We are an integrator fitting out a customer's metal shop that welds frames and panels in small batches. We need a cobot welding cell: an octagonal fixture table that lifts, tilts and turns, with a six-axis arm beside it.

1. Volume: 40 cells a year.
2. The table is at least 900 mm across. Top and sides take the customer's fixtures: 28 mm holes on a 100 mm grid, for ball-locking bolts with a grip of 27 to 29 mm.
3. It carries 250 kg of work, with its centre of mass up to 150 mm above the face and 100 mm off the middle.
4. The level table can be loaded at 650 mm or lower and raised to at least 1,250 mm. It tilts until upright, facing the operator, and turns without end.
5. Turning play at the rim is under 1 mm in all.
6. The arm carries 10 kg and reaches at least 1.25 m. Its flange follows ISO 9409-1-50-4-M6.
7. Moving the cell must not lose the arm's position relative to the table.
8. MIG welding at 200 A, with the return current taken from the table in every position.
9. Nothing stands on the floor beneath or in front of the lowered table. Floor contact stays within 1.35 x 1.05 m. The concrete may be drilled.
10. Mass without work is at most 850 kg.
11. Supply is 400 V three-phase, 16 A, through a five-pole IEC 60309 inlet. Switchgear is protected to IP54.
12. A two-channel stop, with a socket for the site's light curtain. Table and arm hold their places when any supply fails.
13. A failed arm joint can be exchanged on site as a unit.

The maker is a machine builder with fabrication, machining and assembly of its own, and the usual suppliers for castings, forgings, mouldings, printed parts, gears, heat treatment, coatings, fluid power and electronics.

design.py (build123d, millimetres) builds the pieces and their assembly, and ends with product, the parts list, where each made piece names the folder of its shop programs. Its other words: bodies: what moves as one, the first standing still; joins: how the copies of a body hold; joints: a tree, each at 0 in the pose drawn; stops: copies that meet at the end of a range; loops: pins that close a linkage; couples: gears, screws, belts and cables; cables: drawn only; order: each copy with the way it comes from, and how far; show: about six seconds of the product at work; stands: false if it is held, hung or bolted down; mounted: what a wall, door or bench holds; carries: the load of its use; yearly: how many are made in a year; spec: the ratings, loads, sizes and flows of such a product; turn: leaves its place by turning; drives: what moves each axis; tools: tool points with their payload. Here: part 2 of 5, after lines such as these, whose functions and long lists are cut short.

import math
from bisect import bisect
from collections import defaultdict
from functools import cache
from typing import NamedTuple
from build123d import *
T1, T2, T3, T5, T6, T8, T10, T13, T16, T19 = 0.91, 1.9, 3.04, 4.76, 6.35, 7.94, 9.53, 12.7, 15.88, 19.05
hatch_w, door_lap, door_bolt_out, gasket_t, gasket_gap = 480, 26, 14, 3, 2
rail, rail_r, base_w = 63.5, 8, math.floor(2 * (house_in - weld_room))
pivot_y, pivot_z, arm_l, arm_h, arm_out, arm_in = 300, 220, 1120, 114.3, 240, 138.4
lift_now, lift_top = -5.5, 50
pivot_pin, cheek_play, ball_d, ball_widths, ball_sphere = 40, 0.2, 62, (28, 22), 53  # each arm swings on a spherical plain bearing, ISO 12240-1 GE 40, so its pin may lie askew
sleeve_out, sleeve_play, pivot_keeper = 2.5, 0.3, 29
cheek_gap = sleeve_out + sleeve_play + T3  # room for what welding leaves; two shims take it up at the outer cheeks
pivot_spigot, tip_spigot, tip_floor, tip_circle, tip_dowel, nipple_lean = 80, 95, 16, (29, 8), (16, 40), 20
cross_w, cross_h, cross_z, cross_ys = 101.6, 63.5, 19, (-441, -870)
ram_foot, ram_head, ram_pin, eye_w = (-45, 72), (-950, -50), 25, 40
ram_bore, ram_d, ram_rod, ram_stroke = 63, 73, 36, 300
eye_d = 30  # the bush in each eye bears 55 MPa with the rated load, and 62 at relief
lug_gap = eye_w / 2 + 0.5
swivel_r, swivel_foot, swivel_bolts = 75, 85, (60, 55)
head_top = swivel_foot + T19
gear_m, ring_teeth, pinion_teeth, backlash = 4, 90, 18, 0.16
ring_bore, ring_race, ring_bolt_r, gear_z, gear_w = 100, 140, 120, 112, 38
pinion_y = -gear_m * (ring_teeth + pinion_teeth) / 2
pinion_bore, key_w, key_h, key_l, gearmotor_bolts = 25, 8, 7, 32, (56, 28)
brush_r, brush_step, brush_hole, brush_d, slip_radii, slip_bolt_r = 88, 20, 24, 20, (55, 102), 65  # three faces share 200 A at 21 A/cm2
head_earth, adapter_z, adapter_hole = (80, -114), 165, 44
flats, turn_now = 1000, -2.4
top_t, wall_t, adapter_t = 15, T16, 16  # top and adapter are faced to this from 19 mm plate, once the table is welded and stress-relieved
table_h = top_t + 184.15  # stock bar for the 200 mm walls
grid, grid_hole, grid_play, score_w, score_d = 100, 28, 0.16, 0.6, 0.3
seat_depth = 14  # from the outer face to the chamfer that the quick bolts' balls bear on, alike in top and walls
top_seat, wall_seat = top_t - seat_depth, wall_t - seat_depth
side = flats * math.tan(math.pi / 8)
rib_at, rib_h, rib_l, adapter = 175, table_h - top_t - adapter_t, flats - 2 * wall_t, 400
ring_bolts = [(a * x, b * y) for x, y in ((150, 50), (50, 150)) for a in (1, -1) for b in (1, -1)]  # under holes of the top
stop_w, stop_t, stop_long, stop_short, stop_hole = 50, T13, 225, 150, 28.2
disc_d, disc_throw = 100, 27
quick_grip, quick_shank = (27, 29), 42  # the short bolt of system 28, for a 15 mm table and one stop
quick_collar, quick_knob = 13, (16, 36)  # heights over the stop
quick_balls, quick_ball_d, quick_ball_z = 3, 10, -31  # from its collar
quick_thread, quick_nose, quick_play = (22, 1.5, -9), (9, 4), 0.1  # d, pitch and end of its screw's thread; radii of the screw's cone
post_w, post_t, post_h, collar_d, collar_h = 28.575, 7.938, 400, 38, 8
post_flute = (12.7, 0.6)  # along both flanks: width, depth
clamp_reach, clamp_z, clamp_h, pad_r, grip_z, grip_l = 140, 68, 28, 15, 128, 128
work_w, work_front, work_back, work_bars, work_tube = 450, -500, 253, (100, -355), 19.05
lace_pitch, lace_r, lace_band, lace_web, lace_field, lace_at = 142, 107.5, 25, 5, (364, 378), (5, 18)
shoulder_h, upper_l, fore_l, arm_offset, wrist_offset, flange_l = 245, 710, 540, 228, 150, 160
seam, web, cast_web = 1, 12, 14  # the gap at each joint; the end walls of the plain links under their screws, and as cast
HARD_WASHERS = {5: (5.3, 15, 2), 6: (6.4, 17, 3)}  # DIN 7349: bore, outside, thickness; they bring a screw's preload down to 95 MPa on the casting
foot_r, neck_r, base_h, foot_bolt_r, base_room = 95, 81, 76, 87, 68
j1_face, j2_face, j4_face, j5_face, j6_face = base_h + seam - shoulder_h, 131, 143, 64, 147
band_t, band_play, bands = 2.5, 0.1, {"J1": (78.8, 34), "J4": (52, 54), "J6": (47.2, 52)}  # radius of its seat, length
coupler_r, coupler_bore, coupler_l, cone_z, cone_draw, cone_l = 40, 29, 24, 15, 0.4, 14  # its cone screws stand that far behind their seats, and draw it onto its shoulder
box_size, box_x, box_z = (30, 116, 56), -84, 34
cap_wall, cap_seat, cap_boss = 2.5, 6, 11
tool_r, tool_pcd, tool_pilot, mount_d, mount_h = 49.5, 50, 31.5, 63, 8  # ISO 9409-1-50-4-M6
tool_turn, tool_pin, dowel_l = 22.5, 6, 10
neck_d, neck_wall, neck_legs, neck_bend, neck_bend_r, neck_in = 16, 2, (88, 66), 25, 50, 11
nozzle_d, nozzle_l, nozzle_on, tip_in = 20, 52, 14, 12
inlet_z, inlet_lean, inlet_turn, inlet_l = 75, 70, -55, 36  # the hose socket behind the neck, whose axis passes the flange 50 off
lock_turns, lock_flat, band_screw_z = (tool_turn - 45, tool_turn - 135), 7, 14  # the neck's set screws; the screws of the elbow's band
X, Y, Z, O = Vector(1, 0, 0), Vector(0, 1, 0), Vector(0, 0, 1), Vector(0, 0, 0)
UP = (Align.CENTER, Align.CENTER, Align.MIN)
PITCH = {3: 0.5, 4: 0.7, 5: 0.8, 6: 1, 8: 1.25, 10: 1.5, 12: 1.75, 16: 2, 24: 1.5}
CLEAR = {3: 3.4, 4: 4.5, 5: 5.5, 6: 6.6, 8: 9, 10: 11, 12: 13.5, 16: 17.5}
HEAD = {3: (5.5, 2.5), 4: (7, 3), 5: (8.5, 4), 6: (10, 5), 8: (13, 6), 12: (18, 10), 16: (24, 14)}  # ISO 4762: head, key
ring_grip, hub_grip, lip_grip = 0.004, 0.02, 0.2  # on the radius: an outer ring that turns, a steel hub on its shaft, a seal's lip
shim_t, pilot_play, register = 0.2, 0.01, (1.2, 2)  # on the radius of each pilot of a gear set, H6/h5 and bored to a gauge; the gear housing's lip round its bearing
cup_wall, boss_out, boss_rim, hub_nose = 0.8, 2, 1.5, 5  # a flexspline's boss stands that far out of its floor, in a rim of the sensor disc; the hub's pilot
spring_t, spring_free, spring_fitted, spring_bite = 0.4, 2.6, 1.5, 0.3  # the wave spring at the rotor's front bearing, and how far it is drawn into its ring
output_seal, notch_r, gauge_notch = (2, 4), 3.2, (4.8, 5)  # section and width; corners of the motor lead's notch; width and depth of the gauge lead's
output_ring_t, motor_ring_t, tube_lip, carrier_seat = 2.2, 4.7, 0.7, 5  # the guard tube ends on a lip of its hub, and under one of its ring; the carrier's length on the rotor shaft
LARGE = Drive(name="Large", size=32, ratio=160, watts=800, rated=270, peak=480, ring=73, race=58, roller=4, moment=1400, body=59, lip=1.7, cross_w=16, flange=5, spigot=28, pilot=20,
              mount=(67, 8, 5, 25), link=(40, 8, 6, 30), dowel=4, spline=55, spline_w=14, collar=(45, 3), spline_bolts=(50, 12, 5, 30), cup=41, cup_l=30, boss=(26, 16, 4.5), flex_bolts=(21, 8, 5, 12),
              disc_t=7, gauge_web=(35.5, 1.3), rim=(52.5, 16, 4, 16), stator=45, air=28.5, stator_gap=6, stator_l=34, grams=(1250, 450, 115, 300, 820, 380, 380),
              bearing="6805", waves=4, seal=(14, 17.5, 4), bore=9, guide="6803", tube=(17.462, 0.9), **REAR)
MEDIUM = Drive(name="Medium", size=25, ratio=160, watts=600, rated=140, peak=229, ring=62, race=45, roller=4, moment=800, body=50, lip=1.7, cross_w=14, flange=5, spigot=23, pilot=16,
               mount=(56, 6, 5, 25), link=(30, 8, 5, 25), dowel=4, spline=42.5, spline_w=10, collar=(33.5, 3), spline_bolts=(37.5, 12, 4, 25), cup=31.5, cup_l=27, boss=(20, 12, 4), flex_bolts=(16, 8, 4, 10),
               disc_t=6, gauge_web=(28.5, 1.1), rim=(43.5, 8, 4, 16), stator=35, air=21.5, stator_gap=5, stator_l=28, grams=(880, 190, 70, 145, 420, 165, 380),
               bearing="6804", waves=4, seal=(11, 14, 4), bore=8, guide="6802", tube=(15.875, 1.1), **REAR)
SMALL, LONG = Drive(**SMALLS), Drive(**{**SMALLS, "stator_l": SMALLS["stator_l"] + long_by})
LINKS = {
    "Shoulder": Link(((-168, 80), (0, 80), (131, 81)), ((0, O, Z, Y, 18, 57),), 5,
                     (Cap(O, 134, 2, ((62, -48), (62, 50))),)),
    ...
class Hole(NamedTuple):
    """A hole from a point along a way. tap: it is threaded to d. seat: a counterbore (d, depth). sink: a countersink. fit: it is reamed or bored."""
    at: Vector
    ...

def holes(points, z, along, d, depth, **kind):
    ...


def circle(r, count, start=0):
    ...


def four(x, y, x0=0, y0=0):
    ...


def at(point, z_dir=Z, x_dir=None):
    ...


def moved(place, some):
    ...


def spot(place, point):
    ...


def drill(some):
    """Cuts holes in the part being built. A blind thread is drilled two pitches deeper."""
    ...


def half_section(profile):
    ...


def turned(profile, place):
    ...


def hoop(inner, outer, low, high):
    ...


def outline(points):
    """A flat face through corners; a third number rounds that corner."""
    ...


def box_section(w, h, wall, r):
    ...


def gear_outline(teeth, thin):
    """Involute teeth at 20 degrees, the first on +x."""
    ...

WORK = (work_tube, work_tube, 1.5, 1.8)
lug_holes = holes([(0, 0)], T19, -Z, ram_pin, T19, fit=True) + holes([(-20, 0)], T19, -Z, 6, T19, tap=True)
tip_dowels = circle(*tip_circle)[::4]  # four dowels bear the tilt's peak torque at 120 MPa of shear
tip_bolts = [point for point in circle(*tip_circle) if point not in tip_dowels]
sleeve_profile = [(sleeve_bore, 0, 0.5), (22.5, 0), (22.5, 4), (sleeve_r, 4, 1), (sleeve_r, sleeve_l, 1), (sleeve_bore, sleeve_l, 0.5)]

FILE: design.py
@cache
def make_pivot_bearing_inner():
    with BuildPart() as part:
        revolve(half_section(hoop(pivot_pin / 2, ball_d / 2, -ball_widths[0] / 2, ball_widths[0] / 2)), Axis.Z)
        Sphere(ball_sphere / 2, mode=Mode.INTERSECT)
    return part.part


@cache
def make_pivot_bearing_outer():
    half = ball_widths[1] / 2
    with BuildPart() as part:  # its grease groove and seals aren't drawn
        revolve(half_section([(pivot_pin / 2, -half), (ball_d / 2, -half, 0.8), (ball_d / 2, half, 0.8), (pivot_pin / 2, half)]), Axis.Z)
        Sphere(ball_sphere / 2 + 0.05, mode=Mode.SUBTRACT)
    return part.part


@cache
def make_pivot_sleeve():
    """Spaces the bearing's inner ring from the shim at the outer cheek."""
    with BuildPart() as part:
        revolve(half_section(sleeve_profile), Axis.Z)
    return part.part


# Flanged pins: diameter, length, flange, the keeper screw's place and size
PINS = {"Pivot pin": (pivot_pin, arm_out - arm_in + 2 * (cheek_gap + T19) + 3, 75, pivot_keeper, 8), "Ram pin": (ram_pin, 2 * (lug_gap + T19) + 3, 53, 20, 6)}


def pin_profile(name):
    d, length, flange = PINS[name][:3]
    return [(0, -length), (d / 2 - 0.02, -length, 2), (d / 2 - 0.02, 0), (flange / 2, 0), (flange / 2, 6, 1), (0, 6)]


def pin_holes(name):
    return holes([(PINS[name][3], 0)], 6, -Z, CLEAR[PINS[name][4]], 6)


def pin_pull(name):
    """The pivot's pins are drawn out inward by this thread; the ram's are driven through."""
    return holes([(0, 0)], 6, -Z, 10, 20, tap=True, blind=True) * (name == "Pivot pin")


@cache
def make_pin(name):
    with BuildPart() as part:
        revolve(half_section(pin_profile(name)), Axis.Z)
        drill(pin_holes(name) + pin_pull(name))
    return part.part


@cache
def make_deck():
    with BuildPart() as part:
        Box(2 * arm_in, cross_ys[0] - cross_ys[1] + cross_w - 2 * rail_r, T5, align=UP)
    return part.part


@cache
def make_arm_lug():
    under, y = cross_z - cross_h / 2 - ram_head[1], cross_ys[1] - ram_head[0]
    with BuildPart() as part:
        extrude(outline([(y + 40, under), (-32, under, 24), (-32, -31, 24), (25, -31, 30), (y + 40, under - 18)]), T19)
        drill(lug_holes)
    return part.part


def ram_end(lift):
    """The rod's pin with the arms at that angle."""
    return spot(Pos(0, pivot_y, pivot_z) * Rot(-lift, 0, 0), (0, *ram_head))


ram_shut = (ram_end(lift_now) - Vector(0, *ram_foot)).length
ram_floor, ram_gland = 75, 75 + 50 + ram_stroke + 2


@cache
def make_ram_barrel():
    with BuildPart() as part:
        revolve(half_section([(0, 45), (ram_d / 2, 45, 3), (ram_d / 2, ram_gland + 35, 3), (ram_rod / 2 + 0.05, ram_gland + 35), (ram_rod / 2 + 0.05, ram_gland),
                              (ram_bore / 2, ram_gland), (ram_bore / 2, ram_floor), (0, ram_floor)]), Axis.Z)
        with BuildSketch(Plane.YZ):
            with Locations((0, 15)):
                SlotCenterToCenter(30, 56, rotation=90)
            Circle(eye_d / 2, mode=Mode.SUBTRACT)
        extrude(amount=eye_w / 2, both=True)
        with Locations((ram_d / 2 + 17, 0, 110)):
            Box(40, 56, 80)  # load-holding valve and sensor plug
    return part.part


@cache
def make_ram_rod():
    low = ram_floor + 1
    with BuildPart() as part:
        revolve(half_section([(0, low), (ram_bore / 2 - 0.05, low), (ram_bore / 2 - 0.05, low + 50), (ram_rod / 2, low + 50), (ram_rod / 2, ram_shut - 48), (0, ram_shut - 48)]), Axis.Z)
        with BuildSketch(Plane.YZ):
            with Locations((0, ram_shut - 15)):
                SlotCenterToCenter(30, 50, rotation=90)
            with Locations((0, ram_shut)):
                Circle(eye_d / 2, mode=Mode.SUBTRACT)
        extrude(amount=eye_w / 2, both=True)
    return part.part


@cache
def make_eye_bush():
    r = eye_d / 2 + 0.03
    with BuildPart() as part:  # ISO 4379
        revolve(half_section([(ram_pin / 2 + 0.03, 0, 0.3), (r, 0, 0.6), (r, eye_w, 0.6), (ram_pin / 2 + 0.03, eye_w, 0.3)]), Axis.Z)
    return part.part


# ---------------------------------------------------------------- head

swivel_half, swivel_end = 90, arm_in - T1
swivel_holes = holes(four(*swivel_bolts), swivel_foot, -Z, 16, 26, tap=True, blind=True)
swivel_end_holes = holes(tip_bolts, 0, -Z, 12, 24, tap=True, blind=True) + holes(tip_dowels, 0, -Z, tip_dowel[0] - 0.02, tip_dowel[1] - tip_floor - T1 + 2)
swivel_shaft_holes = [h for way in (1, -1) for h in moved(at((way * swivel_end, 0, 0), X * way, Y), swivel_end_holes)]


@cache
def make_swivel_housing():
    with BuildPart() as part:
        Cylinder(swivel_r, 2 * swivel_half, rotation=(0, 90, 0))
        with Locations((0, 0, 30)):
            Box(160, 136, swivel_foot - 30, align=UP)
        Cylinder(50.05, 2 * swivel_half, rotation=(0, 90, 0), mode=Mode.SUBTRACT)
        drill(swivel_holes)
    return part.part


@cache
def make_swivel_shaft():
    with BuildPart() as part:
        Cylinder(50, 2 * swivel_end, rotation=(0, 90, 0))
        with Locations(*(at((way * (swivel_half + 0.1), 0, 0), X * way) for way in (1, -1))):
            Cylinder(62, swivel_end - swivel_half - 0.1, align=UP)
        drill(swivel_shaft_holes)
    return part.part


head_foot_holes = holes(four(*swivel_bolts), T19, -Z, CLEAR[16], T19)
head_ring_holes = holes(circle(ring_bolt_r, 8, 22.5), 0, Z, CLEAR[12], T19)
head_motor_holes = holes(four(*gearmotor_bolts, 0, pinion_y), T19, -Z, CLEAR[8], T19)
brush_spots = [circle(brush_r, 1, k * brush_step - 90)[0] for k in (0, 1, -1)]
head_seats = holes([(0, pinion_y)], T19, -Z, 60, T19, fit=True) + holes(brush_spots, T19, -Z, brush_hole, T19, tap=True)
guard_r, guard_wall, guard_h, guard_ear = gear_m * (pinion_teeth + 2) / 2 + 4, 3, 55, 6
guard_bolts = [(way * (guard_r + 11), 0) for way in (1, -1)]
head_taps = holes([head_earth] + [(x, pinion_y) for x, _ in guard_bolts], T19, -Z, 5, T19, tap=True)
guard_holes = holes(guard_bolts, guard_ear, -Z, CLEAR[5], guard_ear)


@cache
def make_head_plate():
    with BuildPart() as part:
        extrude(outline([(145, 145, 90), (-145, 145, 90), (-145, -90, 90), (-80, pinion_y - 55, 20), (80, pinion_y - 55, 20), (145, -90, 90)]), T19)
        drill(head_foot_holes + head_ring_holes + head_motor_holes + head_seats + head_taps)
    return part.part


slew_inner_holes = holes(circle(ring_bolt_r, 8, 22.5), head_top, Z, 12, 28, tap=True, blind=True)
slew_outer_holes = holes(ring_bolts, adapter_z, -Z, 12, 28, tap=True, blind=True)


@cache
def make_slewing_inner():
    with BuildPart() as part:
        revolve(half_section([(ring_bore, head_top, 1), (ring_race - 0.05, head_top), (ring_race - 0.05, 128), (ring_race + 4, 134), (ring_race - 0.05, 140),
                              (ring_race - 0.05, adapter_z - 8), (ring_bore, adapter_z - 8, 1)]), Axis.Z)
        drill(slew_inner_holes)
    return part.part


@cache
def make_slewing_outer():
    with BuildPart() as part:
        extrude(gear_outline(ring_teeth, backlash / 2).moved(Pos(0, 0, gear_z)), gear_w)
        revolve(half_section(hoop(ring_race, 172, gear_z + gear_w, adapter_z)), Axis.Z)
        revolve(half_section([(0, gear_z), (ring_race, gear_z), (ring_race, 128), (ring_race + 4.05, 134), (ring_race, 140), (ring_race, adapter_z), (0, adapter_z)]), Axis.Z, mode=Mode.SUBTRACT)
        drill(slew_outer_holes)
    return part.part


gearmotor_holes = holes(four(*gearmotor_bolts), 0, -Z, 8, 16, tap=True, blind=True)
pinion_seat = gear_z - swivel_foot
pinion_top = pinion_seat + gear_w
gearmotor_end = holes([(0, 0)], pinion_top - 1, -Z, 8, 18, tap=True, blind=True)
keyway_to = pinion_bore / 2 + 3.3  # DIN 6885, 8 x 7


@cache
def make_gearmotor():
    with BuildPart() as part:
        with Locations((0, 0, -40)):
            Box(140, 110, 80)
        fillet(part.edges().filter_by(Axis.Z), 10)
        Cylinder(29.98, 6, align=UP)
        with Locations((150, 0, -42)):
            Box(160, 70, 70)  # motor, brake and encoder
        with Locations((0, 0, -50)):
            Cylinder(17.55, 56, align=UP, mode=Mode.SUBTRACT)
        drill(gearmotor_holes)
    return part.part


@cache
def make_gearmotor_shaft():
    with BuildPart() as part:
        revolve(half_section([(0, -49.9), (17.5, -49.9), (17.5, pinion_seat), (pinion_bore / 2, pinion_seat), (pinion_bore / 2, pinion_top - 1, 1), (0, pinion_top - 1)]), Axis.Z)
        with Locations((keyway_to - 0.3 - key_h / 2, 0, pinion_seat + 2)):
            Box(key_h, key_w - 0.04, key_l, align=UP)
        drill(gearmotor_end)
    return part.part


pinion_profile = hoop(pinion_bore / 2 + 0.01, gear_m * (pinion_teeth + 2) / 2, 0, gear_w)
end_washer_profile = [(CLEAR[8] / 2, 0), (17, 0), (17, 4, 0.5), (CLEAR[8] / 2, 4)]


@cache
def make_pinion():
    with BuildPart() as part:
        with BuildSketch():
            add(gear_outline(pinion_teeth, backlash / 2))
            Circle(pinion_profile[0][0], mode=Mode.SUBTRACT)
            Rectangle(keyway_to, key_w, align=(Align.MIN, Align.CENTER), mode=Mode.SUBTRACT)
        extrude(amount=gear_w)
    return part.part


@cache
def make_end_washer():
    with BuildPart() as part:
        revolve(half_section(end_washer_profile), Axis.Z)
    return part.part


@cache
def make_pinion_guard():
    """A hood that closes on the ring's teeth to less than a finger."""
    with BuildPart() as part:
        for r, height, mode in ((guard_r + guard_wall, guard_h, Mode.ADD), (guard_r, guard_h - guard_wall, Mode.SUBTRACT)):
            with BuildSketch():
                Circle(r)
                Rectangle(2 * r, 50, align=(Align.CENTER, Align.MIN))
                if mode is Mode.ADD:
                    with Locations((0, -pinion_y)):
                        Circle(gear_m * (ring_teeth + 2) / 2 + 3, mode=Mode.SUBTRACT)
            extrude(amount=height, mode=mode)
        with BuildSketch():
            SlotCenterToCenter(2 * guard_bolts[0][0], 14)
            Rectangle(2 * guard_r, 14, mode=Mode.SUBTRACT)
        extrude(amount=guard_ear)
        drill(guard_holes + holes([(0, 0)], guard_h, -Z, 16, guard_wall))
    return part.part


brush_h, brush_head = adapter_z - T6 - swivel_foot, (14, 14)


@cache
def make_brush():
    """Its carbon is changed through the cap under the head plate, with the table in place."""
    r, h = brush_head
    with BuildPart() as part:
        revolve(half_section([(0, -h), (r, -h, 1), (r, 0), (brush_hole / 2, 0), (brush_hole / 2, T19 - 1, 1), (brush_d / 2, T19 - 1), (brush_d / 2, brush_h, 0.5), (0, brush_h)]), Axis.Z)
    return part.part


slip_holes = holes(circle(slip_bolt_r, 3, 30), 0, Z, CLEAR[6], T6)


@cache
def make_return_ring():
    with BuildPart() as part:
        with BuildSketch():
            Circle(slip_radii[1])
            Circle(slip_radii[0], mode=Mode.SUBTRACT)
        extrude(amount=T6)
        drill(slip_holes)
    return part.part


# ---------------------------------------------------------------- table

steps_out = range(-9, 10)
top_holes = [(i * grid / 2, k * grid / 2) for i in steps_out for k in steps_out if (i + k) % 2 == 0 and abs(i) + abs(k) <= 12]
wall_holes = [(i * grid / 2, k * grid / 2) for i in range(-3, 4) for k in (1, 2, 3) if (i + k) % 2 == 0]  # along the wall, below the face
table_top_holes = holes(top_holes, 0, -Z, grid_hole, top_t, fit=True, sink=grid_hole + 2)  # system 28
top_chamfers = holes(top_holes, -top_t, Z, grid_hole, top_seat + 1, sink=grid_hole + 2 * top_seat)  # the quick bolts' balls bear here
score_lines = [(k * grid, min(flats / 2, (flats + side) / 2 - abs(k) * grid) - 3) for k in range(-4, 5)]  # place, half length


@cache
def make_table_top():
    with BuildPart() as part:
        with BuildSketch():
            RegularPolygon(flats / 2, 8, major_radius=False, rotation=22.5)
        extrude(amount=-top_t)
        drill(table_top_holes)
        drill(top_chamfers)
        for place, half in score_lines:
            score = outline([(place - score_w / 2, 0), (place, -score_d), (place + score_w / 2, 0)])
            for plane in (Plane.XZ, Plane.YZ):
                extrude(plane * score, half, both=True, mode=Mode.SUBTRACT)
    return part.part


table_wall_holes = holes([(x, -drop) for x, drop in wall_holes], 0, -Z, grid_hole, wall_t, fit=True, sink=grid_hole + 2)
wall_chamfers = holes([(x, -drop) for x, drop in wall_holes], -wall_t, Z, grid_hole, wall_seat + 1, sink=grid_hole + 2 * wall_seat)


@cache
def make_table_wall():
    """Its outside lies on z = 0, with y = 0 at the table's face."""
    inside = side / 2 - wall_t * math.tan(math.pi / 8)
    with BuildPart() as part:
        with BuildSketch(Plane.XZ.offset(top_t)):
            add(outline([(-side / 2, 0), (-inside, -wall_t), (inside, -wall_t), (side / 2, 0)]))
        extrude(amount=table_h - top_t)
        drill(table_wall_holes)
        drill(wall_chamfers)
    return part.part


@cache
def make_rib():
    with BuildPart() as part:
        with BuildSketch():
            Rectangle(rib_l, rib_h)
            with GridLocations(2 * rib_at - 20, 0, 3, 1):
                RectangleRounded(230, rib_h - 70, 25, mode=Mode.SUBTRACT)
            with GridLocations(2 * rib_at, 0, 2, 1), Locations((0, -0.2)):
                Rectangle(T8 + 0.25, rib_h, align=(Align.CENTER, Align.MIN), mode=Mode.SUBTRACT)
        extrude(amount=T8)
    return part.part


adapter_holes = holes(ring_bolts, adapter_t, -Z, CLEAR[12], adapter_t)
adapter_taps = holes(circle(slip_bolt_r, 3, 30), adapter_t, -Z, 6, adapter_t, tap=True)


@cache
def make_adapter():
    with BuildPart() as part:
        with BuildSketch():
            RectangleRounded(adapter, adapter, 20)
            Circle(adapter_hole / 2, mode=Mode.SUBTRACT)
        extrude(amount=adapter_t)
        drill(adapter_holes + adapter_taps)
    return part.part


# ---------------------------------------------------------------- fixtures and workpiece

@cache
def make_flat_stop(length):
    """x = 0 is the end that meets the work; the long one has a hole there."""
    start = stop_w / 2 + (stop_w if length == stop_long else 0)
    with BuildPart() as part:
        with BuildSketch():
            RectangleRounded(length, stop_w, 5, align=(Align.MIN, Align.CENTER))
            with Locations(((start + length - stop_w / 2) / 2, 0)):
                SlotCenterToCenter(length - stop_w / 2 - start, stop_hole, mode=Mode.SUBTRACT)
            if length == stop_long:
                with Locations((stop_w / 2, 0)):
                    Circle(stop_hole / 2, mode=Mode.SUBTRACT)
        extrude(amount=stop_t)
    return part.part


disc_profile = [(0, 0), (disc_d / 2, 0, 1), (disc_d / 2, stop_t, 2), (0, stop_t)]
disc_holes = holes([(0, 0)], stop_t, -Z, stop_hole, stop_t, fit=True)


@cache
def make_eccentric_stop():
    """Turns about its hole."""
    with BuildPart() as part:
        revolve(half_section(disc_profile).moved(Pos(disc_throw, 0, 0)), Axis((disc_throw, 0, 0), Z))
        drill(disc_holes)
    return part.part


quick_r, quick_bore = (grid_hole - grid_play) / 2, quick_nose[0] + quick_play
quick_tap_z = quick_thread[2] - 3 * quick_thread[1]
ball_lift = quick_ball_d / 2 / math.sin(math.pi / 4)  # from a ball's centre along the bolt to a 45 degree cone that touches it
ball_spread = grid_hole / 2 - (quick_ball_z + ball_lift + stop_t + seat_depth)
ball_ways = [Vector(way) for way in circle(1, quick_balls, 90)]
ball_ports = [Hole(Z * (quick_ball_z + quick_play / 2), way, quick_ball_d + quick_play, grid_hole) for way in ball_ways]


@cache
def make_quick_bolt():
    """The sleeve. Its balls wedge under the hole's far chamfer, bear on the floors of their ports, and so draw the collar down on the stop."""
    r = quick_thread[0] / 2
    with BuildPart() as part:
        revolve(half_section([(quick_bore, -quick_shank), (quick_r, -quick_shank, 2), (quick_r, 0), (20, 0, 1), (20, quick_collar, 1),
                              (r, quick_collar), (r, quick_tap_z), (quick_bore, quick_tap_z)]), Axis.Z)
        for port in ball_ports:  # without the staked lips that keep the balls in
            drill([port])
    return part.part


@cache
def make_quick_bolt_ball():
    with BuildPart() as part:
        Sphere(quick_ball_d / 2)
    return part.part


@cache
def make_quick_bolt_screw():
    """Tightened: its cone holds the balls out."""
    (d, _, end), (nose, flat), (low, high) = quick_thread, quick_nose, quick_knob
    tip = quick_ball_z + ball_lift - ball_spread + flat
    with BuildPart() as part:
        revolve(half_section([(0, tip), (nose, tip, nose - flat), (nose, end), (d / 2, end, 1), (d / 2, low), (16, low, 1), (16, high, 2), (0, high)]), Axis.Z)
        with BuildSketch(Plane.XY.offset(high)):
            RegularPolygon(7, 6, major_radius=False)
        extrude(amount=-10, mode=Mode.SUBTRACT)
    return part.part


spigot_profile = [(0, -30), ((grid_hole - grid_play) / 2, -30, 2), ((grid_hole - grid_play) / 2, 0), (collar_d / 2, 0), (collar_d / 2, collar_h, 1), (0, collar_h)]
spigot_groove = (12.3, -9.65, -7)  # for an O-ring that keeps the clamp in an upright table


@cache
def make_clamp_spigot():
    with BuildPart() as part:
        revolve(half_section(spigot_profile), Axis.Z)
        revolve(half_section(hoop(spigot_groove[0], grid_hole, *spigot_groove[1:])), Axis.Z, mode=Mode.SUBTRACT)
    return part.part


@cache
def make_spigot_ring():
    with BuildPart() as part:
        Torus(13.25, 1)
    return part.part


@cache
def make_clamp_post():
    with BuildPart() as part:
        with BuildSketch():
            Rectangle(post_w, post_t)
            with GridLocations(0, post_t, 1, 2):
                Rectangle(post_flute[0], 2 * post_flute[1], mode=Mode.SUBTRACT)
        extrude(amount=post_h - collar_h)
    return part.part


jaw_eye = (post_w + 0.2, post_t + 0.2)
jaw_outline = [(-23, 0, 2), (25, 0), (clamp_reach + 10, 4, 3), (clamp_reach + 10, clamp_h, 3), (-23, clamp_h, 2)]
jaw_holes = [Hole(Vector(clamp_reach, clamp_h, T16 / 2), -Y, 10, clamp_h, tap=True)]
jaw_grooves, jaw_groove = [(clamp_reach - 20 - 9 * k, clamp_h / 2 + 2) for k in range(4)], (16, 4.8, 2)


@cache
def make_clamp_jaw():
    """Drawn lying on its flank: the post passes along y."""
    with BuildPart() as part:
        extrude(outline(jaw_outline), T16)
        with Locations((0, clamp_h / 2, T16 / 2)):
            Box(jaw_eye[0], 2 * clamp_h, jaw_eye[1], mode=Mode.SUBTRACT)
        for z in (0, T16 - jaw_groove[2]):
            with BuildSketch(Plane.XY.offset(z)), Locations(*jaw_grooves):
                SlotOverall(*jaw_groove[:2], rotation=90)
            extrude(amount=jaw_groove[2], mode=Mode.SUBTRACT)
        drill(jaw_holes)
    return part.part


spindle_low, spindle_l, spindle_pin = work_tube + 4, 150, grip_z + 16
spindle_d, point_d, point_l, point_neck = 10, 8, 9, (6.8, 6)  # DIN 6332 thrust point
spindle_holes = [Hole(Vector(-spindle_d / 2, 0, spindle_pin - spindle_low), X, 3, spindle_d)]
spindle_profile = [(0, 0), (point_d / 2, 0, 1), (point_d / 2, point_l - point_neck[1]), (point_neck[0] / 2, point_l - point_neck[1]), (point_neck[0] / 2, point_l),
                   (spindle_d / 2, point_l, 0.8), (spindle_d / 2, spindle_l, 0.8), (0, spindle_l)]


@cache
def make_clamp_spindle():
    with BuildPart() as part:
        revolve(half_section(spindle_profile), Axis.Z)
        drill(spindle_holes)
    return part.part


@cache
def make_thrust_pad():
    with BuildPart() as part:  # DIN 6311
        revolve(half_section([(0, 0), (pad_r, 0), (pad_r, 4, 1), (9, 7), (8, 12), (4.1, 12), (3.6, 10), (3.6, 8.2), (4.1, 7.4), (4.1, 4), (0, 4)]), Axis.Z)
    return part.part


@cache
def make_clamp_grip(length):
    rows = [(r, z * length / grip_l) for r, z in ((10, 0), (11.5, 12), (10.5, 30), (9, 42), (12.5, 66), (15, 92), (14.5, 118), (11, grip_l))]
    with BuildPart() as part:
        with BuildSketch(Plane.XZ):
            with BuildLine():
                Spline(*rows)
                Polyline(rows[-1], (0, length), (0, spindle_low + spindle_l - grip_z), (5.1, spindle_low + spindle_l - grip_z), (5.1, 0), rows[0])
            make_face()
        revolve(axis=Axis.Z)
        drill([Hole(Vector(-15, 0, spindle_pin - grip_z), X, 3.2, 30)])
    return part.part


work_y = sum(work_bars) / 2


@cache
def make_workpiece():
    """A frame of square tube round a pierced panel. Interlaced rings on a triangular grid: each band is a slot between two webs, and dives under every second band that it meets."""
    outer, inner = lace_r + lace_band / 2, lace_r - lace_band / 2
    ring = lambda a, b, x=0, y=0: Face(Wire.make_circle(b), [Wire.make_circle(a)]).moved(Pos(x, y))
    centres = [(lace_at[0] + (i + k % 2 / 2) * lace_pitch, lace_at[1] + k * lace_pitch * math.sin(math.pi / 3)) for i in range(-3, 3) for k in range(-2, 3)]
    meet = math.degrees(math.acos(lace_pitch / 2 / lace_r))
    wedge = outline([(0, 0), *circle(3 * lace_r, 6, -meet - 60)[:2]])
    slot = (ring(inner + lace_web, outer - lace_web) & wedge).faces()[0].cut(*(ring(inner, outer, *c) for c in circle(lace_pitch, 6, -60)[:2])).faces().sort_by(SortBy.AREA)[-1]
    field = Face.make_rect(*lace_field)
    openings = list(field.cut(*(ring(inner, outer, *c) for c in centres)).faces())
    for place in (Pos(*c) * Rot(0, 0, 60 * k) for c in centres for k in range(6)):
        openings += cut.faces() if (cut := slot.moved(place) & field) else []
    half = work_tube / 2
    with BuildPart() as part:
        with BuildSketch():
            Rectangle(work_w - 2 * work_tube + 2, work_bars[0] - work_bars[1] - 2 * work_tube + 2)
            add([f for f in openings if f.area > 25 and f.area / f.outer_wire().length > 1.1], mode=Mode.SUBTRACT)
        extrude(amount=T2)
        for x in (half - work_w / 2, work_w / 2 - half):
            extrude(box_section(*WORK).moved(Pos(x, work_front - work_y, half) * Rot(0, 0, 90)), work_back - work_front)
        for y in (work_back - half, work_bars[0] - half, work_bars[1] + half, work_front + half):
            extrude(box_section(*WORK).moved(Pos(0, y - work_y, half)), work_w / 2 - work_tube + 1.2, both=True)
    return part.part


# ---------------------------------------------------------------- the arm's links

def blend(d, reach):
    return max(d, 0) if abs(d) >= reach else (d + reach) ** 2 / (4 * reach)


def girth(rows, s):
    """The radius at s, on a curve through the rows that never overshoots them."""
    rates = [(b[1] - a[1]) / (b[0] - a[0]) for a, b in zip(rows, rows[1:])]
    slopes = [0, *(2 * p * q / (p + q) if p * q > 0 else 0 for p, q in zip(rates, rates[1:])), 0]
    k = min(max(bisect([r[0] for r in rows], s), 1), len(rows) - 1)
    (s0, r0), (s1, r1) = rows[k - 1], rows[k]
    h, t = s1 - s0, min(max((s - s0) / (s1 - s0), 0), 1)
    return (1 + 2 * t) * (1 - t) ** 2 * r0 + t * (1 - t) ** 2 * h * slopes[k - 1] + t * t * (3 - 2 * t) * r1 + t * t * (t - 1) * h * slopes[k]

@cache
def skin(name, wall=0):
    """A link's body, less a wall: a loft through round sections that lean into a mitre at each corner. It runs on past both ends."""
    rows, corners = LINKS[name][:2]
    nearest = lambda s: min(corners, key=lambda c: abs(s - c[0]))
    stations, sections = [rows[0][0] - 25], []
    while stations[-1] < rows[-1][0] + 25:
        corner = nearest(stations[-1])[0]
        stations.append(stations[-1] + min(0.2 * girth(rows, corner) + 0.1 * abs(stations[-1] - corner), 36))
    for s in stations:
        corner, point, before, after, crotch, crown = nearest(s)
        r, a = girth(rows, s) - wall, s - corner
        lean = r * math.sin(math.pi / 2 * max(min(a / (1.9 * girth(rows, corner)), 1), -1))
        inner, outer = (point + (after - before) * (way * r) - before * blend(way * lean - a, reach) + after * blend(a - way * lean, reach)
                        for way, reach in ((1, crotch + wall), (-1, crown - wall)))
        middle, half, turns = (inner + outer) / 2, (outer - inner) / 2, [k * math.pi / 8 for k in range(17)]
        ring = [middle + half * math.cos(t) + X * (r * math.sin(t)) for t in turns]
        ways = [(X * (r * math.cos(t)) - half * math.sin(t)) * (math.pi / 8) for t in turns]
        sections.append(Wire([Edge.make_spline(ring[k:k + 5], [ways[k], ways[k + 4]], parameters=list(range(5)), scale=False) for k in range(0, 16, 4)]))
    return Solid.make_loft(sections)


class End(NamedTuple):
    """A machined end of a link. Its z runs into the link. room: what the core leaves free there; cut: what is bored; both as radius, z."""
    place: Location
    room: list
    cut: list
    holes: list
    pins: list = []
    spots: list = []


def socket(place, j, r, recess=True):
    """Takes a cartridge: a recess for its bearing, and a ring for its screws."""
    floor, (bolt_r, count, m, length) = j.gear_z * recess, j.mount
    deep = floor + 19
    mouth = [(j.ring + 0.55, 0), (j.ring + 0.05, 0.5), (j.ring + 0.05, floor), (j.body + 0.3, floor)] if recess else [(j.body + 0.55, 0), (j.body + 0.05, 0.5)]
    return End(place, [(j.body - 2, deep), (r, deep + r - j.body + 2)], mouth + [(mouth[-1][0], deep + 3)],
               holes(circle(bolt_r, count, 180 / count), floor, Z, m, length - j.gear_z + m + 0.5 + 2 * PITCH[m], tap=True, blind=True))


def link_holes(j, thick, **kind):
    r, count, m, _ = j.link
    return holes(circle(r, count, 180 / count), thick, -Z, CLEAR[m], thick, **kind)


def dowel_hole(j, thick):
    """Clocks a link on its cartridge; the screws carry the torque."""
    return holes([(j.link[0], 0)], thick, -Z, j.dowel + 0.1, thick)


def end_wall(place, j, r):
    """Is screwed to a cartridge's output, and centred on its hub. Each screw's washer lies on a spot face."""
    bolts = link_holes(j, cast_web)
    return End(place, [(j.pilot - 2, cast_web), (r - 6, cast_web), (r, cast_web + 6)], [(j.pilot + 0.53, 0), (j.pilot + 0.03, 0.5), (j.pilot + 0.03, cast_web + 1)], bolts, dowel_hole(j, cast_web),
               [h._replace(d=HARD_WASHERS[j.link[2]][1] + 1, depth=cast_web - web, blind=True) for h in bolts])


coupler_ways = [X.rotate(Axis.Z, 60 * k) for k in range(6)]
coupler_seat = End(at((0, 0, j4_face - seam), -Z, X), [(coupler_r - 6, coupler_l + 5), (50, coupler_l + 21)],
                   [(coupler_r + 0.53, 0), (coupler_r + 0.03, 0.5), (coupler_r + 0.03, coupler_l), (coupler_r - 4, coupler_l), (coupler_r - 4, coupler_l + 8)],
                   [Hole(way * bands["J4"][0] + Z * cone_z, -way, 8, bands["J4"][0] - coupler_r + 0.3, tap=True) for way in coupler_ways],
                   [Hole(way * bands["J4"][0] + Z * band_screw_z, -way, 3, 7.5, tap=True, blind=True) for way in (Y, -Y)])
ENDS = {
    "Shoulder": (socket(at((0, 0, j1_face), Z, X), LARGE, 77, recess=False), socket(at((0, j2_face, 0), -Y, X), LARGE, 78)),
    "Upper arm": (end_wall(at((0, j2_face + seam, 0), Y, X), LARGE, 78), end_wall(at((0, j2_face + seam, upper_l), Y, X), MEDIUM, 65)),
    "Elbow": (socket(at((0, j2_face, 0), -Y, X), MEDIUM, 66), coupler_seat),
    "Forearm": (socket(at((0, 0, j4_face), Z, X), SMALL, 49), end_wall(at((0, j5_face, fore_l), -Y, X), SMALL, 49.5)),
    "Wrist": (socket(at((0, j5_face + seam, 0), Y, X), SMALL, 51), socket(at((0, wrist_offset, j6_face), -Z, X), SMALL, 47)),
}
BAND_SEATS = {"Shoulder": {0: bands["J1"]}, "Elbow": {1: bands["J4"]}, "Wrist": {1: bands["J6"]}}


def cap_points(cap):
    return [(way * x, y) for x, y in cap.screws for way in (1, -1)]


def cap_taps(cap):
    return moved(Location(cap.plane), holes(cap_points(cap), 0, -Z, 4, 9.5, tap=True, blind=True))


def beyond(cap, lift=0):
    return Solid.make_box(240, 340, 130, cap.plane).moved(Pos(cap.plane.from_local_coords((-120, -170, lift)) - cap.plane.origin))


@cache
def link_room(name):
    """The hollow of a link, as its core leaves it."""
    link = LINKS[name]
    with BuildPart() as room:
        add(skin(name, link.wall))
        for end in ENDS[name]:
            (r, _), (far, last) = end.room[0], end.room[-1]
            add(turned([(r, -90), *end.room, (far + 2, last), (far + 8, last - 6), (far + 8, -90)], end.place), mode=Mode.SUBTRACT)
        for cap in link.caps:
            for x, y in cap_points(cap):
                add(turned([(0, -15), (cap_boss / 2 + 0.5, -15, 2), (cap_boss / 2 + 0.5, 3), (0, 3)], Location(cap.plane) * Pos(x, y)), mode=Mode.SUBTRACT)
    return room.part


@cache
def make_link(name):
    with BuildPart() as part:
        add(skin(name))
        for end in ENDS[name]:
            add(turned(hoop(0, 100, -95, 0), end.place), mode=Mode.SUBTRACT)
        for cap in LINKS[name].caps:
            add(beyond(cap), mode=Mode.SUBTRACT)
        add(link_room(name), mode=Mode.SUBTRACT)
        for k, (r, length) in BAND_SEATS.get(name, {}).items():
            add(turned(hoop(r - 1.5, r + 3, 0, length - 4), ENDS[name][k].place))
            add(turned(hoop(r, r + 15, -1, length), ENDS[name][k].place), mode=Mode.SUBTRACT)
        for end in ENDS[name]:
            add(turned([(0, 0), *end.cut, (0, end.cut[-1][1])], end.place), mode=Mode.SUBTRACT)
            drill(moved(end.place, end.holes + end.pins))
            if end.spots:
                drill(moved(end.place, end.spots))
        for cap in LINKS[name].caps:
            drill(cap_taps(cap))
    return part.part


CAPS = {"Shoulder cap": ("Shoulder", 0), "Lower cap": ("Upper arm", 0), "Upper cap": ("Upper arm", 1), "Elbow cap": ("Elbow", 0), "Forearm cap": ("Forearm", 0), "Wrist cap": ("Wrist", 0)}


def cap_holes(cap):
    return moved(Location(cap.plane), holes(cap_points(cap), 60, -Z, CLEAR[4], 60, seat=(7.8, 60 - cap_seat)))


@cache
def make_cap(name):
    """Seats on a bead of liquid gasket, which isn't drawn"""
    link, k = CAPS[name]
    cap = LINKS[link].caps[k]
    with BuildPart() as room:
        add(skin(link, cap_wall))
        add(beyond(cap, -1), mode=Mode.INTERSECT)
        with Locations(cap.plane), Locations(*cap_points(cap)):
            Cylinder(cap_boss / 2, 140, mode=Mode.SUBTRACT)
    with BuildPart() as part:
        add(skin(link))
        add(beyond(cap), mode=Mode.INTERSECT)
        add(room.part, mode=Mode.SUBTRACT)
        drill(cap_holes(cap))
    return part.part


band_hole = Hole(Y * (bands["J4"][0] + band_t) + Z * band_screw_z, -Y, CLEAR[3], 2 * band_t, sink=7.1)


@cache
def make_band(joint):
    """J4's is two halves, each on one screw, that cover the screws of the forearm."""
    split = joint == "J4"
    r, length = bands[joint][0] + band_play * (not split), bands[joint][1] - band_play
    with BuildPart() as part:
        revolve(half_section([(r, 0), (r + band_t, 0, 0.6), (r + band_t, length, 0.6), (r, length)]), Axis.Z, 179.8 if split else 360)
        if split:
            drill([band_hole])
    return part.part


base_floor = base_h - LARGE.gear_z
base_profile = [(base_room, 0, 1), (foot_r, 0, 1), (foot_r, 30), (neck_r + 2, 62), (neck_r, 70), (neck_r, base_h, 0.5), (LARGE.ring + 1.5, base_h, 1), (LARGE.ring + 1.5, base_floor),
                (LARGE.pilot + 0.03, base_floor, 0.5), (LARGE.pilot + 0.03, base_floor - web), (base_room, base_floor - web)]
base_wall = at((0, 0, base_floor), -Z, X)
base_link_holes, base_dowel = (moved(base_wall, some(LARGE, web)) for some in (link_holes, dowel_hole))
foot_t, foot_pocket = 16, 16
base_foot_holes = holes(circle(foot_bolt_r, 4, 45), foot_t, -Z, CLEAR[8], foot_t)
box_bolts = [(way * 33, -14) for way in (1, -1)]
box_place = at((box_x, 0, box_z), -X, -Y)
base_side_holes = moved(box_place, holes(box_bolts, 0, -Z, 4, 11, tap=True, blind=True))
base_window, coupling_drop = (44, 22, 21), 11  # length, width and depth of the window that the plugs of trunk and arm are drawn out through
box_wall, skirt_gap, collar_t = 3, 0.4, 4


@cache
def make_arm_base():
    with BuildPart() as part:
        revolve(half_section(base_profile), Axis.Z)
        with Locations((box_x - 15, 0, 0)):
            Box(30, 120, base_h, align=UP, mode=Mode.SUBTRACT)
        with BuildSketch(Plane.XY.offset(foot_t)), PolarLocations(foot_bolt_r + 10, 4, 45):
            SlotCenterToCenter(20, foot_pocket)
        extrude(amount=base_h, mode=Mode.SUBTRACT)
        with BuildSketch(Plane(box_place)), Locations((0, -coupling_drop)):
            SlotOverall(*base_window[:2])
        extrude(amount=-base_window[2], mode=Mode.SUBTRACT)
        drill(base_link_holes + base_dowel + base_foot_holes + base_side_holes)
    return part.part


box_holes = holes(box_bolts, box_size[0], -Z, CLEAR[4], box_size[0], seat=(7.8, box_size[0] - 7))


def window_frame(grow=0):
    """Round the base's window: the box's collar, and its gasket."""
    with BuildSketch() as frame, Locations((0, -coupling_drop)):
        SlotOverall(*(size + 2 * (collar_t + grow) for size in base_window[:2]))
        SlotOverall(*base_window[:2], mode=Mode.SUBTRACT)
    return frame.sketch


@cache
def make_connector_box():
    """Its skirt follows the base. Inside, a collar shuts coupling and window in on a gasket, and the screws' bosses stop on the base's flat."""
    (depth, w, h), lug = box_size, 10
    with BuildPart() as base:
        add(turned([(0, 0), *((r + skirt_gap, z) for r, z, *_ in base_profile[1:6]), (0, base_h)], box_place.inverse()))
        split(bisect_by=Plane.XY.offset(skirt_gap), keep=Keep.BOTTOM)
    with BuildPart() as part:
        Box(w, h, 2 * depth)
        fillet(part.edges().filter_by(Axis.Z) + part.edges().group_by(Axis.Z)[-1], 4)
        with Locations((0, 0, -box_wall)):
            Box(w - 2 * box_wall, h - 2 * box_wall, 2 * depth, mode=Mode.SUBTRACT)
        add(base.part, mode=Mode.SUBTRACT)
        with Locations(*box_bolts):
            Cylinder(cap_boss / 2 + 1, depth - 1, align=UP)
        extrude(window_frame(), depth - 1)
        extrude(window_frame(0.3), gasket_gap, mode=Mode.SUBTRACT)
        with Locations(at((-w / 2, -4, depth / 2), -X)):
            Cylinder(8, 7, align=UP)  # blind boss for a cable gland
        with Locations((0, lug / 2 - h / 2, depth - 3)), GridLocations(w - 2 * lug, 0, 2, 1):
            Box(lug, lug, 4.5, align=UP)
        with Locations((0, lug - 2 - h / 2, depth)):
            Box(w - 3 * lug, 2, 2, mode=Mode.SUBTRACT)  # seam between the two lugs
        with Locations((0, -coupling_drop, depth - 7)):
            Box(36, 20, 4, align=UP)
            Box(32.2, 16.2, 4, align=UP, mode=Mode.SUBTRACT)  # holds the coupling
        drill(box_holes)
    return part.part


@cache
def make_box_gasket():
    """Drawn at its free thickness; the box squeezes it by a third."""
    with BuildPart() as part:
        extrude(window_frame(), -gasket_t)
    return part.part


@cache
def make_harness_coupling():
    with BuildPart() as part:
        Box(32, 16, 18, align=UP)
    return part.part


coupler_profile = [(SMALL.pilot + 0.03, 0, 0.5), (coupler_r, 0, 0.5), (coupler_r, coupler_l, 1), (coupler_bore, coupler_l, 0.5), (coupler_bore, web), (SMALL.pilot + 0.03, web)]
coupler_holes = link_holes(SMALL, web)
coupler_cones = [Hole(way.rotate(Axis.Z, 45) * coupler_r + Z * (cone_z - cone_draw), -way.rotate(Axis.Z, 45), 3, coupler_r - coupler_bore + 0.2, sink=8) for way in coupler_ways]


@cache
def make_coupler():
    with BuildPart() as part:
        revolve(half_section(coupler_profile), Axis.Z)
        drill(coupler_holes + dowel_hole(SMALL, web) + coupler_cones)
    return part.part


tool_h = flange_l - j6_face - seam
tool_flange_profile = [(SMALL.pilot + 0.03, 0, 0.5), (tool_r, 0, 0.5), (tool_r, tool_h, 2), (tool_pilot / 2, tool_h, 0.5), (tool_pilot / 2, tool_h - 6), (SMALL.pilot + 0.03, tool_h - 6)]
tool_link_holes = link_holes(SMALL, tool_h, seat=(9.5, 5.5))
tool_pin_at = circle(tool_pcd / 2, 1, tool_turn + 45)
tool_taps = holes(circle(tool_pcd / 2, 4, tool_turn), tool_h, -Z, 6, tool_h, tap=True)
tool_dowels = dowel_hole(SMALL, tool_h) + holes(tool_pin_at, tool_h, -Z, tool_pin, tool_h, fit=True)
clip_way = X.rotate(Axis.Z, 128)
tool_clip_hole = [Hole(clip_way * tool_r + Z * 5, -clip_way, 5, 8, tap=True, blind=True)]  # in the rim, for a clip of the torch's hose pack


@cache
def make_tool_flange():
    with BuildPart() as part:
        revolve(half_section(tool_flange_profile), Axis.Z)
        drill(tool_link_holes + tool_taps + tool_dowels + tool_clip_hole)
    return part.part


torch_mount_profile = [(5, -5), (tool_pilot / 2 - 0.03, -5, 0.5), (tool_pilot / 2 - 0.03, 0), (mount_d / 2, 0), (mount_d / 2, mount_h, 1),
                       (neck_d / 2 + 0.03, mount_h, 0.5), (neck_d / 2 + 0.03, mount_h - neck_in), (5, mount_h - neck_in)]
torch_mount_holes = holes(circle(tool_pcd / 2, 4, tool_turn), mount_h, -Z, CLEAR[6], mount_h, seat=(10.6, 4.5))
torch_mount_dowel = holes(tool_pin_at, mount_h, -Z, tool_pin + 0.1, mount_h)
lock_ways = [X.rotate(Axis.Z, turn) for turn in lock_turns]
lock_holes = [Hole(way * (mount_d / 2) + Z * (mount_h / 2), -way, 4, (mount_d - neck_d) / 2 + 0.5, tap=True) for way in lock_ways]


@cache
def make_torch_mount():
    with BuildPart() as part:
        revolve(half_section(torch_mount_profile), Axis.Z)
        drill(torch_mount_holes + torch_mount_dowel + lock_holes)
    return part.part


neck_turn = Pos(neck_bend_r, 0, neck_legs[0]) * Rot(0, neck_bend, 0) * Pos(-neck_bend_r, 0, 0)
neck_end = neck_turn * Pos(0, 0, neck_legs[1])
neck_inlet = Pos(0, 0, inlet_z) * Rot(0, 0, inlet_turn) * Rot(0, 180 - inlet_lean, 0)


@cache
def make_torch_neck():
    """Wire, gas and current come in at the socket. Its liner, copper core and insulation are inside, and undrawn."""
    with BuildPart() as part:
        for r, start, socket_r, mode in ((neck_d / 2, 0, 7, Mode.ADD), (neck_d / 2 - neck_wall, inlet_z - 15, 4.5, Mode.SUBTRACT)):
            with BuildLine():
                Line(Z * start, Z * neck_legs[0])
                TangentArc(Z * neck_legs[0], neck_turn.position, tangent=Z)
                Line(neck_turn.position, neck_end.position)
            with BuildSketch(Plane.XY.offset(start)):
                Circle(r)
            sweep(mode=mode)
            with Locations(neck_inlet):
                Cylinder(socket_r, inlet_l, align=UP, mode=mode)
        with Locations(*(at(way * lock_flat + Z * (neck_in - mount_h / 2), way, Z) for way in lock_ways)):
            Box(5, neck_d, 2, align=UP, mode=Mode.SUBTRACT)  # the set screws' flats
    return part.part


nozzle_profile = [(neck_d / 2, 0, 0.5), (nozzle_d / 2, 0, 0.5), (nozzle_d / 2, nozzle_l - 12), (nozzle_d / 2 - 1.2, nozzle_l), (7.25, nozzle_l), (7.25, nozzle_on), (neck_d / 2, nozzle_on)]


@cache
def make_nozzle():
    with BuildPart() as part:
        revolve(half_section(nozzle_profile), Axis.Z)
    return part.part


@cache
def make_contact_tip():
    r = neck_d / 2 - neck_wall
    with BuildPart() as part:
        revolve(half_section([(0.7, -tip_in), (r, -tip_in, 0.5), (r, 0), (6.6, 0), (6.6, 3), (4, 8), (4, 28), (2, 35), (0.7, 35)]), Axis.Z)
        drill(holes(circle(4, 3), 8, -Z, 1.5, 8 + tip_in))  # gas
    return part.part


# ---------------------------------------------------------------- joint cartridges

def bolt_holes(bolts, z, along, depth, start=0, tap=False, **kind):
    r, count, m = bolts[:3]
    return holes(circle(r, count, start), z, along, m if tap else CLEAR[m], depth, tap=tap, **kind)


def mount_holes(j):
    m = j.mount[2]
    return bolt_holes(j.mount, 0, Z, j.cross_w, 180 / j.mount[1], seat=(HEAD[m][0] + 0.7, m + 0.5))


def output_taps(j):
    return bolt_holes(j.link, -seam, Z, j.cross_w + seam, 180 / j.link[1], tap=True) + bolt_holes(j.spline_bolts, j.cross_w, -Z, j.cross_w - 3, tap=True)


def raceway(j, r):
    half, z = j.roller / math.sqrt(2), j.cross_w / 2 + 1.5
    return [(r, z - half), (r - half, z), (r, z + half)]


@cache
def make_cross_roller_outer(j):
    """Drawn with its rollers. The step at its back centres the gear housing."""
    (section, width), (lip, depth) = output_seal, register
    with BuildPart() as part:
        revolve(half_section([(j.race + section, 0), (j.ring, 0), (j.ring, j.cross_w - depth - 0.3), (j.ring - lip, j.cross_w - depth - 0.3), (j.ring - lip, j.cross_w, 0.3), (j.race, j.cross_w),
                              *raceway(j, j.race)[::-1], (j.race, width), (j.race + section, width)]), Axis.Z)
        drill(mount_holes(j))
    return part.part


@cache
def make_cross_roller_inner(j):
    with BuildPart() as part:
        revolve(half_section([(j.spigot, -seam), (j.race - 0.05, -seam, 0.5), *raceway(j, j.race - 0.05), (j.race - 0.05, j.cross_w), (j.spigot, j.cross_w, 0.5)]), Axis.Z)
        drill(output_taps(j) + holes([(j.link[0], 0)], -seam, Z, j.dowel - 0.02, dowel_l / 2 + seam))
    return part.part


@cache
def make_lip_seal(inner, bore, width):
    outer = bore + lip_grip / 2
    with BuildPart() as part:
        revolve(half_section([(inner + 0.6, 0), (outer, 0), (outer, width), (outer - 0.6, width), (outer - 0.6, 1.2), (inner + 1.1, 1.2), (inner + 0.9, width - 0.5), (inner - lip_grip, width - 1)]), Axis.Z)
    return part.part


def hub_profile(j):
    """Its recess centres the circular spline. The front bearing slides in its seat against the wave spring, and the guard tube stops on its lip."""
    floor, recess, bore, seat, lip = j.front_z - spring_fitted, j.collar[0] + pilot_play, j.outer_ring + pilot_play, j.guard + pilot_play, guard_span(j)[0]
    return [(j.guard_bore, -hub_nose, 0.3), (j.pilot, -hub_nose, 0.5), (j.pilot, -0.5), (j.spigot - pilot_play, -0.5, 0.5), (j.spigot - pilot_play, j.cross_w), (j.spline, j.cross_w, 0.3), (j.spline, j.gear_z, 0.3),
            (recess, j.gear_z, 0.3), (recess, j.floor_z), (bore, j.floor_z, 0.4), (bore, floor), (seat, floor, 0.5), (seat, lip), (j.guard_bore, lip)]


def hub_holes(j):
    return bolt_holes(j.spline_bolts, j.gear_z, -Z, j.flange)


@cache
def make_hub(j):
    with BuildPart() as part:
        revolve(half_section(hub_profile(j)), Axis.Z)
        drill(hub_holes(j))
    return part.part


@cache
def make_wave_spring(j):
    """Bears on the front bearing's outer ring only. It takes up what the lengths of the joint's housing stray by, and preloads both bearings."""
    width, rise, count = 0.3 * (j.outer_ring - j.shaft), spring_fitted + spring_bite - spring_t, 8 * j.waves
    with BuildPart() as part:
        for k in range(1, count):
            with BuildSketch(Plane.XZ.rotated((0, 0, 360 * k / count))):
                with Locations((j.outer_ring - 0.3, rise * math.sin(math.pi * k / 8) ** 2)):
                    Rectangle(width, spring_t, align=(Align.MAX, Align.MIN))
        loft()
    return part.part


def guard_span(j):
    return tube_lip - hub_nose, j.track_z - tube_lip


def guard_profile(j):
    low, high = guard_span(j)
    return [(j.guard_bore, low), (j.guard, low, 0.3), (j.guard, high, 0.3), (j.guard_bore, high)]


@cache
def make_guard_tube(j):
    """Carries the output's code ring, next to a bearing of its own; its length sets that ring's gap."""
    with BuildPart() as part:
        revolve(half_section(guard_profile(j)), Axis.Z)
    return part.part


def spline_holes(j):
    return bolt_holes(j.spline_bolts, j.gear_z + j.spline_w, -Z, j.spline_w)


@cache
def make_circular_spline(j):
    with BuildPart() as part:
        revolve(half_section([(j.cup + 0.1, j.mesh_z), (j.collar[0], j.mesh_z, 0.3), (j.collar[0], j.gear_z), *hoop(j.cup + 0.1, j.spline, j.gear_z, j.gear_z + j.spline_w)[1:]]), Axis.Z)
        drill(spline_holes(j))
    return part.part


def flex_holes(j):
    """From inside the cup."""
    return bolt_holes(j.flex_bolts, j.disc_z - shim_t - j.boss[2], Z, j.boss[2])


@cache
def make_friction_shim(j):
    with BuildPart() as part:
        revolve(half_section(hoop(j.boss[1], j.boss[0] - 0.1, j.disc_z - shim_t, j.disc_z)), Axis.Z)
        drill(bolt_holes(j.flex_bolts, j.disc_z, -Z, shim_t))
    return part.part


@cache
def make_flexspline(j):
    """The boss has the catalogue's size, and leaves the cup's floor its width to flex in."""
    z, (boss, bore, thick) = j.disc_z - shim_t, j.boss
    floor, inside = z - boss_out, j.cup - cup_wall
    with BuildPart() as part:
        revolve(half_section([(inside, j.mesh_z + 0.5), (j.cup, j.mesh_z + 0.5), (j.cup, floor, 0.8), (boss, floor), (boss, z, 0.2), (bore, z), (bore, z - thick), (boss, z - thick),
                              (boss, floor - cup_wall), (inside, floor - cup_wall, 0.4)]), Axis.Z)
        drill(flex_holes(j))
    return part.part


@cache
def make_wave_generator(j):
    bore, z, top = j.wave_seat - hub_grip, j.mesh_z + 1, j.gear_z + j.spline_w
    with BuildPart() as part:
        revolve(half_section([(bore, j.floor_z), (j.inner_ring, j.floor_z), (j.inner_ring, z), (j.cup - 0.9, z), (j.cup - 0.9, top, 0.5), (j.cup - 6, top), (j.cup - 6, top - 4),
                              (j.shaft + 3, top - 4), (j.shaft + 3, j.wave_z), (bore, j.wave_z, 0.3)]), Axis.Z)
    return part.part


def gear_housing_profile(j):
    """A lip at each end centres it on the output bearing, and the sensor disc and motor cup in it."""
    step, end, lip, front = j.gear_z + j.spline_w + j.spline_bolts[2] + 0.7, j.motor_z + 2, j.ring - register[0] + pilot_play, j.cross_w - register[1]
    return [(j.spline + 1, j.cross_w, 0.3), (lip, j.cross_w), (lip, front, 0.3), (j.ring, front, 0.3), (j.ring, j.gear_z, 0.6), (j.body, j.gear_z), (j.body, end, 0.5),
            (j.disc + pilot_play, end, 0.4), (j.disc + pilot_play, j.disc_z), (j.cup + 2, j.disc_z, 0.5), (j.cup + 2, step, 0.5), (j.spline + 1, step)]


def gear_housing_holes(j):
    m, length = j.rim[2:]
    return (bolt_holes(j.mount, j.cross_w, Z, j.flange, 180 / j.mount[1])
            + bolt_holes(j.rim, j.disc_z, -Z, length - 3 - j.disc_t + 1.5 * PITCH[m], 45, tap=True, blind=True))


@cache
def make_gear_housing(j):
    with BuildPart() as part:
        revolve(half_section(gear_housing_profile(j)), Axis.Z)
        drill(gear_housing_holes(j))
    return part.part


def sensor_profile(j):
    """The wall between the gear's grease and the motor, bedded on liquid gasket. Its rim centres the flexspline, and its hub holds the shaft seal."""
    (_, r, width), bore, pilot, hub, rim = j.seal, j.waist + 0.5, j.boss[0] + pilot_play, j.boss[0] + boss_rim, j.disc_z - boss_rim
    return [(bore, j.disc_z, 0.3), (pilot, j.disc_z), (pilot, rim, 0.3), (hub, rim), (hub, j.disc_z), (j.disc, j.disc_z, 0.5), (j.disc, j.motor_z, 0.3), (hub, j.motor_z), (hub, j.stator_z - 1, 0.5),
            (r + 2.5, j.stator_z - 1), (r + 2.5, j.seal_z + width, 0.3), (r - 0.02, j.seal_z + width, 0.4), (r - 0.02, j.seal_z), (bore, j.seal_z)]


def sensor_groove(j):
    """Cut from the dry side, well inside the gear housing's face. The web under it is the torque's only way, and carries two bridges of shear gauges:
    at rated torque they see 550 to 620 microstrain, and give 1.1 to 1.2 mV/V."""
    return hoop(j.boss[0] + boss_rim, j.gauge_web[0], j.disc_z + j.gauge_web[1], j.motor_z)


def sensor_taps(j):
    m, length = j.flex_bolts[2:]
    return bolt_holes(j.flex_bolts, j.disc_z, Z, length - j.boss[2] - shim_t + 1.5 * PITCH[m], tap=True, blind=True)


def sensor_holes(j):
    return bolt_holes(j.rim, j.motor_z, -Z, j.disc_t, 45)


@cache
def make_sensor_disc(j):
    with BuildPart() as part:
        revolve(half_section(sensor_profile(j)), Axis.Z)
        revolve(half_section(sensor_groove(j)), Axis.Z, mode=Mode.SUBTRACT)
        drill(sensor_taps(j) + sensor_holes(j))
    return part.part


def shaft_profile(j):
    """From the front: bearing, wave generator against the waist's shoulder, seal and magnets on the waist, bearing, brake and code carrier."""
    return [(j.bore, j.front_z), (j.journal, j.front_z, 0.5), (j.journal, j.floor_z), (j.wave_seat, j.floor_z + 1), (j.wave_seat, j.wave_z), (j.waist, j.wave_z), (j.waist, j.wall_z, (j.waist - j.shaft) / 4),
            (j.journal, j.wall_z), (j.journal, j.end_z, 0.4), (j.bore, j.end_z)]


@cache
def make_rotor_shaft(j):
    with BuildPart() as part:
        revolve(half_section(shaft_profile(j)), Axis.Z)
        with Locations((j.shaft - j.flat, 0, j.brake_z + 1)):
            Box(4, 2 * j.shaft, j.brake_l, align=(Align.MIN, Align.CENTER, Align.MIN), mode=Mode.SUBTRACT)  # drives the brake disc
    return part.part


@cache
def make_rotor(j):
    with BuildPart() as part:
        revolve(half_section(hoop(j.waist + 0.03, j.air - 0.5, j.stator_z + 3, j.stator_z + j.stator_l - 3)), Axis.Z)
    return part.part


@cache
def make_stator(j):
    a, b = j.stator_z, j.stator_z + j.stator_l
    with BuildPart() as part:
        revolve(half_section([(j.air, a + 3), (j.air + 1, a), (j.stator - 3, a), (j.stator - 3, a + 3), (j.stator, a + 3), (j.stator, b - 3), (j.stator - 3, b - 3), (j.stator - 3, b), (j.air + 1, b), (j.air, b - 3)]), Axis.Z)
    return part.part


def motor_cup_profile(j):
    r, shoulder, seat = j.stator + (2 if j.size == SMALL.size else 3), j.stator_z + j.stator_l - 3, j.wall_z + j.ball_w
    return [(j.stator + 0.03, j.motor_z, 0.5), (j.disc, j.motor_z, 0.4), (j.disc, j.motor_z + 3), (r, j.motor_z + 3), (r, j.brake_z, 0.5), (j.outer_ring - 1.5, j.brake_z), (j.outer_ring - 1.5, seat),
            (j.outer_ring + pilot_play, seat), (j.outer_ring + pilot_play, j.wall_z, 0.4), (j.stator - 1, j.wall_z), (j.stator - 1, shoulder), (j.stator + 0.03, shoulder)]


post_angle, notch_under = 0, 4


def rim_holes(j):
    return bolt_holes(j.rim, j.motor_z + 3, -Z, 3, 45)


def rear_holes(j):
    """The board's posts."""
    return holes(circle(j.posts, 3, post_angle), j.brake_z, -Z, 3, j.brake_z - j.wall_z - 3, tap=True, blind=True)


def gauge_way(j):
    """Where the notch for the gauges' lead starts and ends, on the radius."""
    return j.stator - 3, j.rim[0]
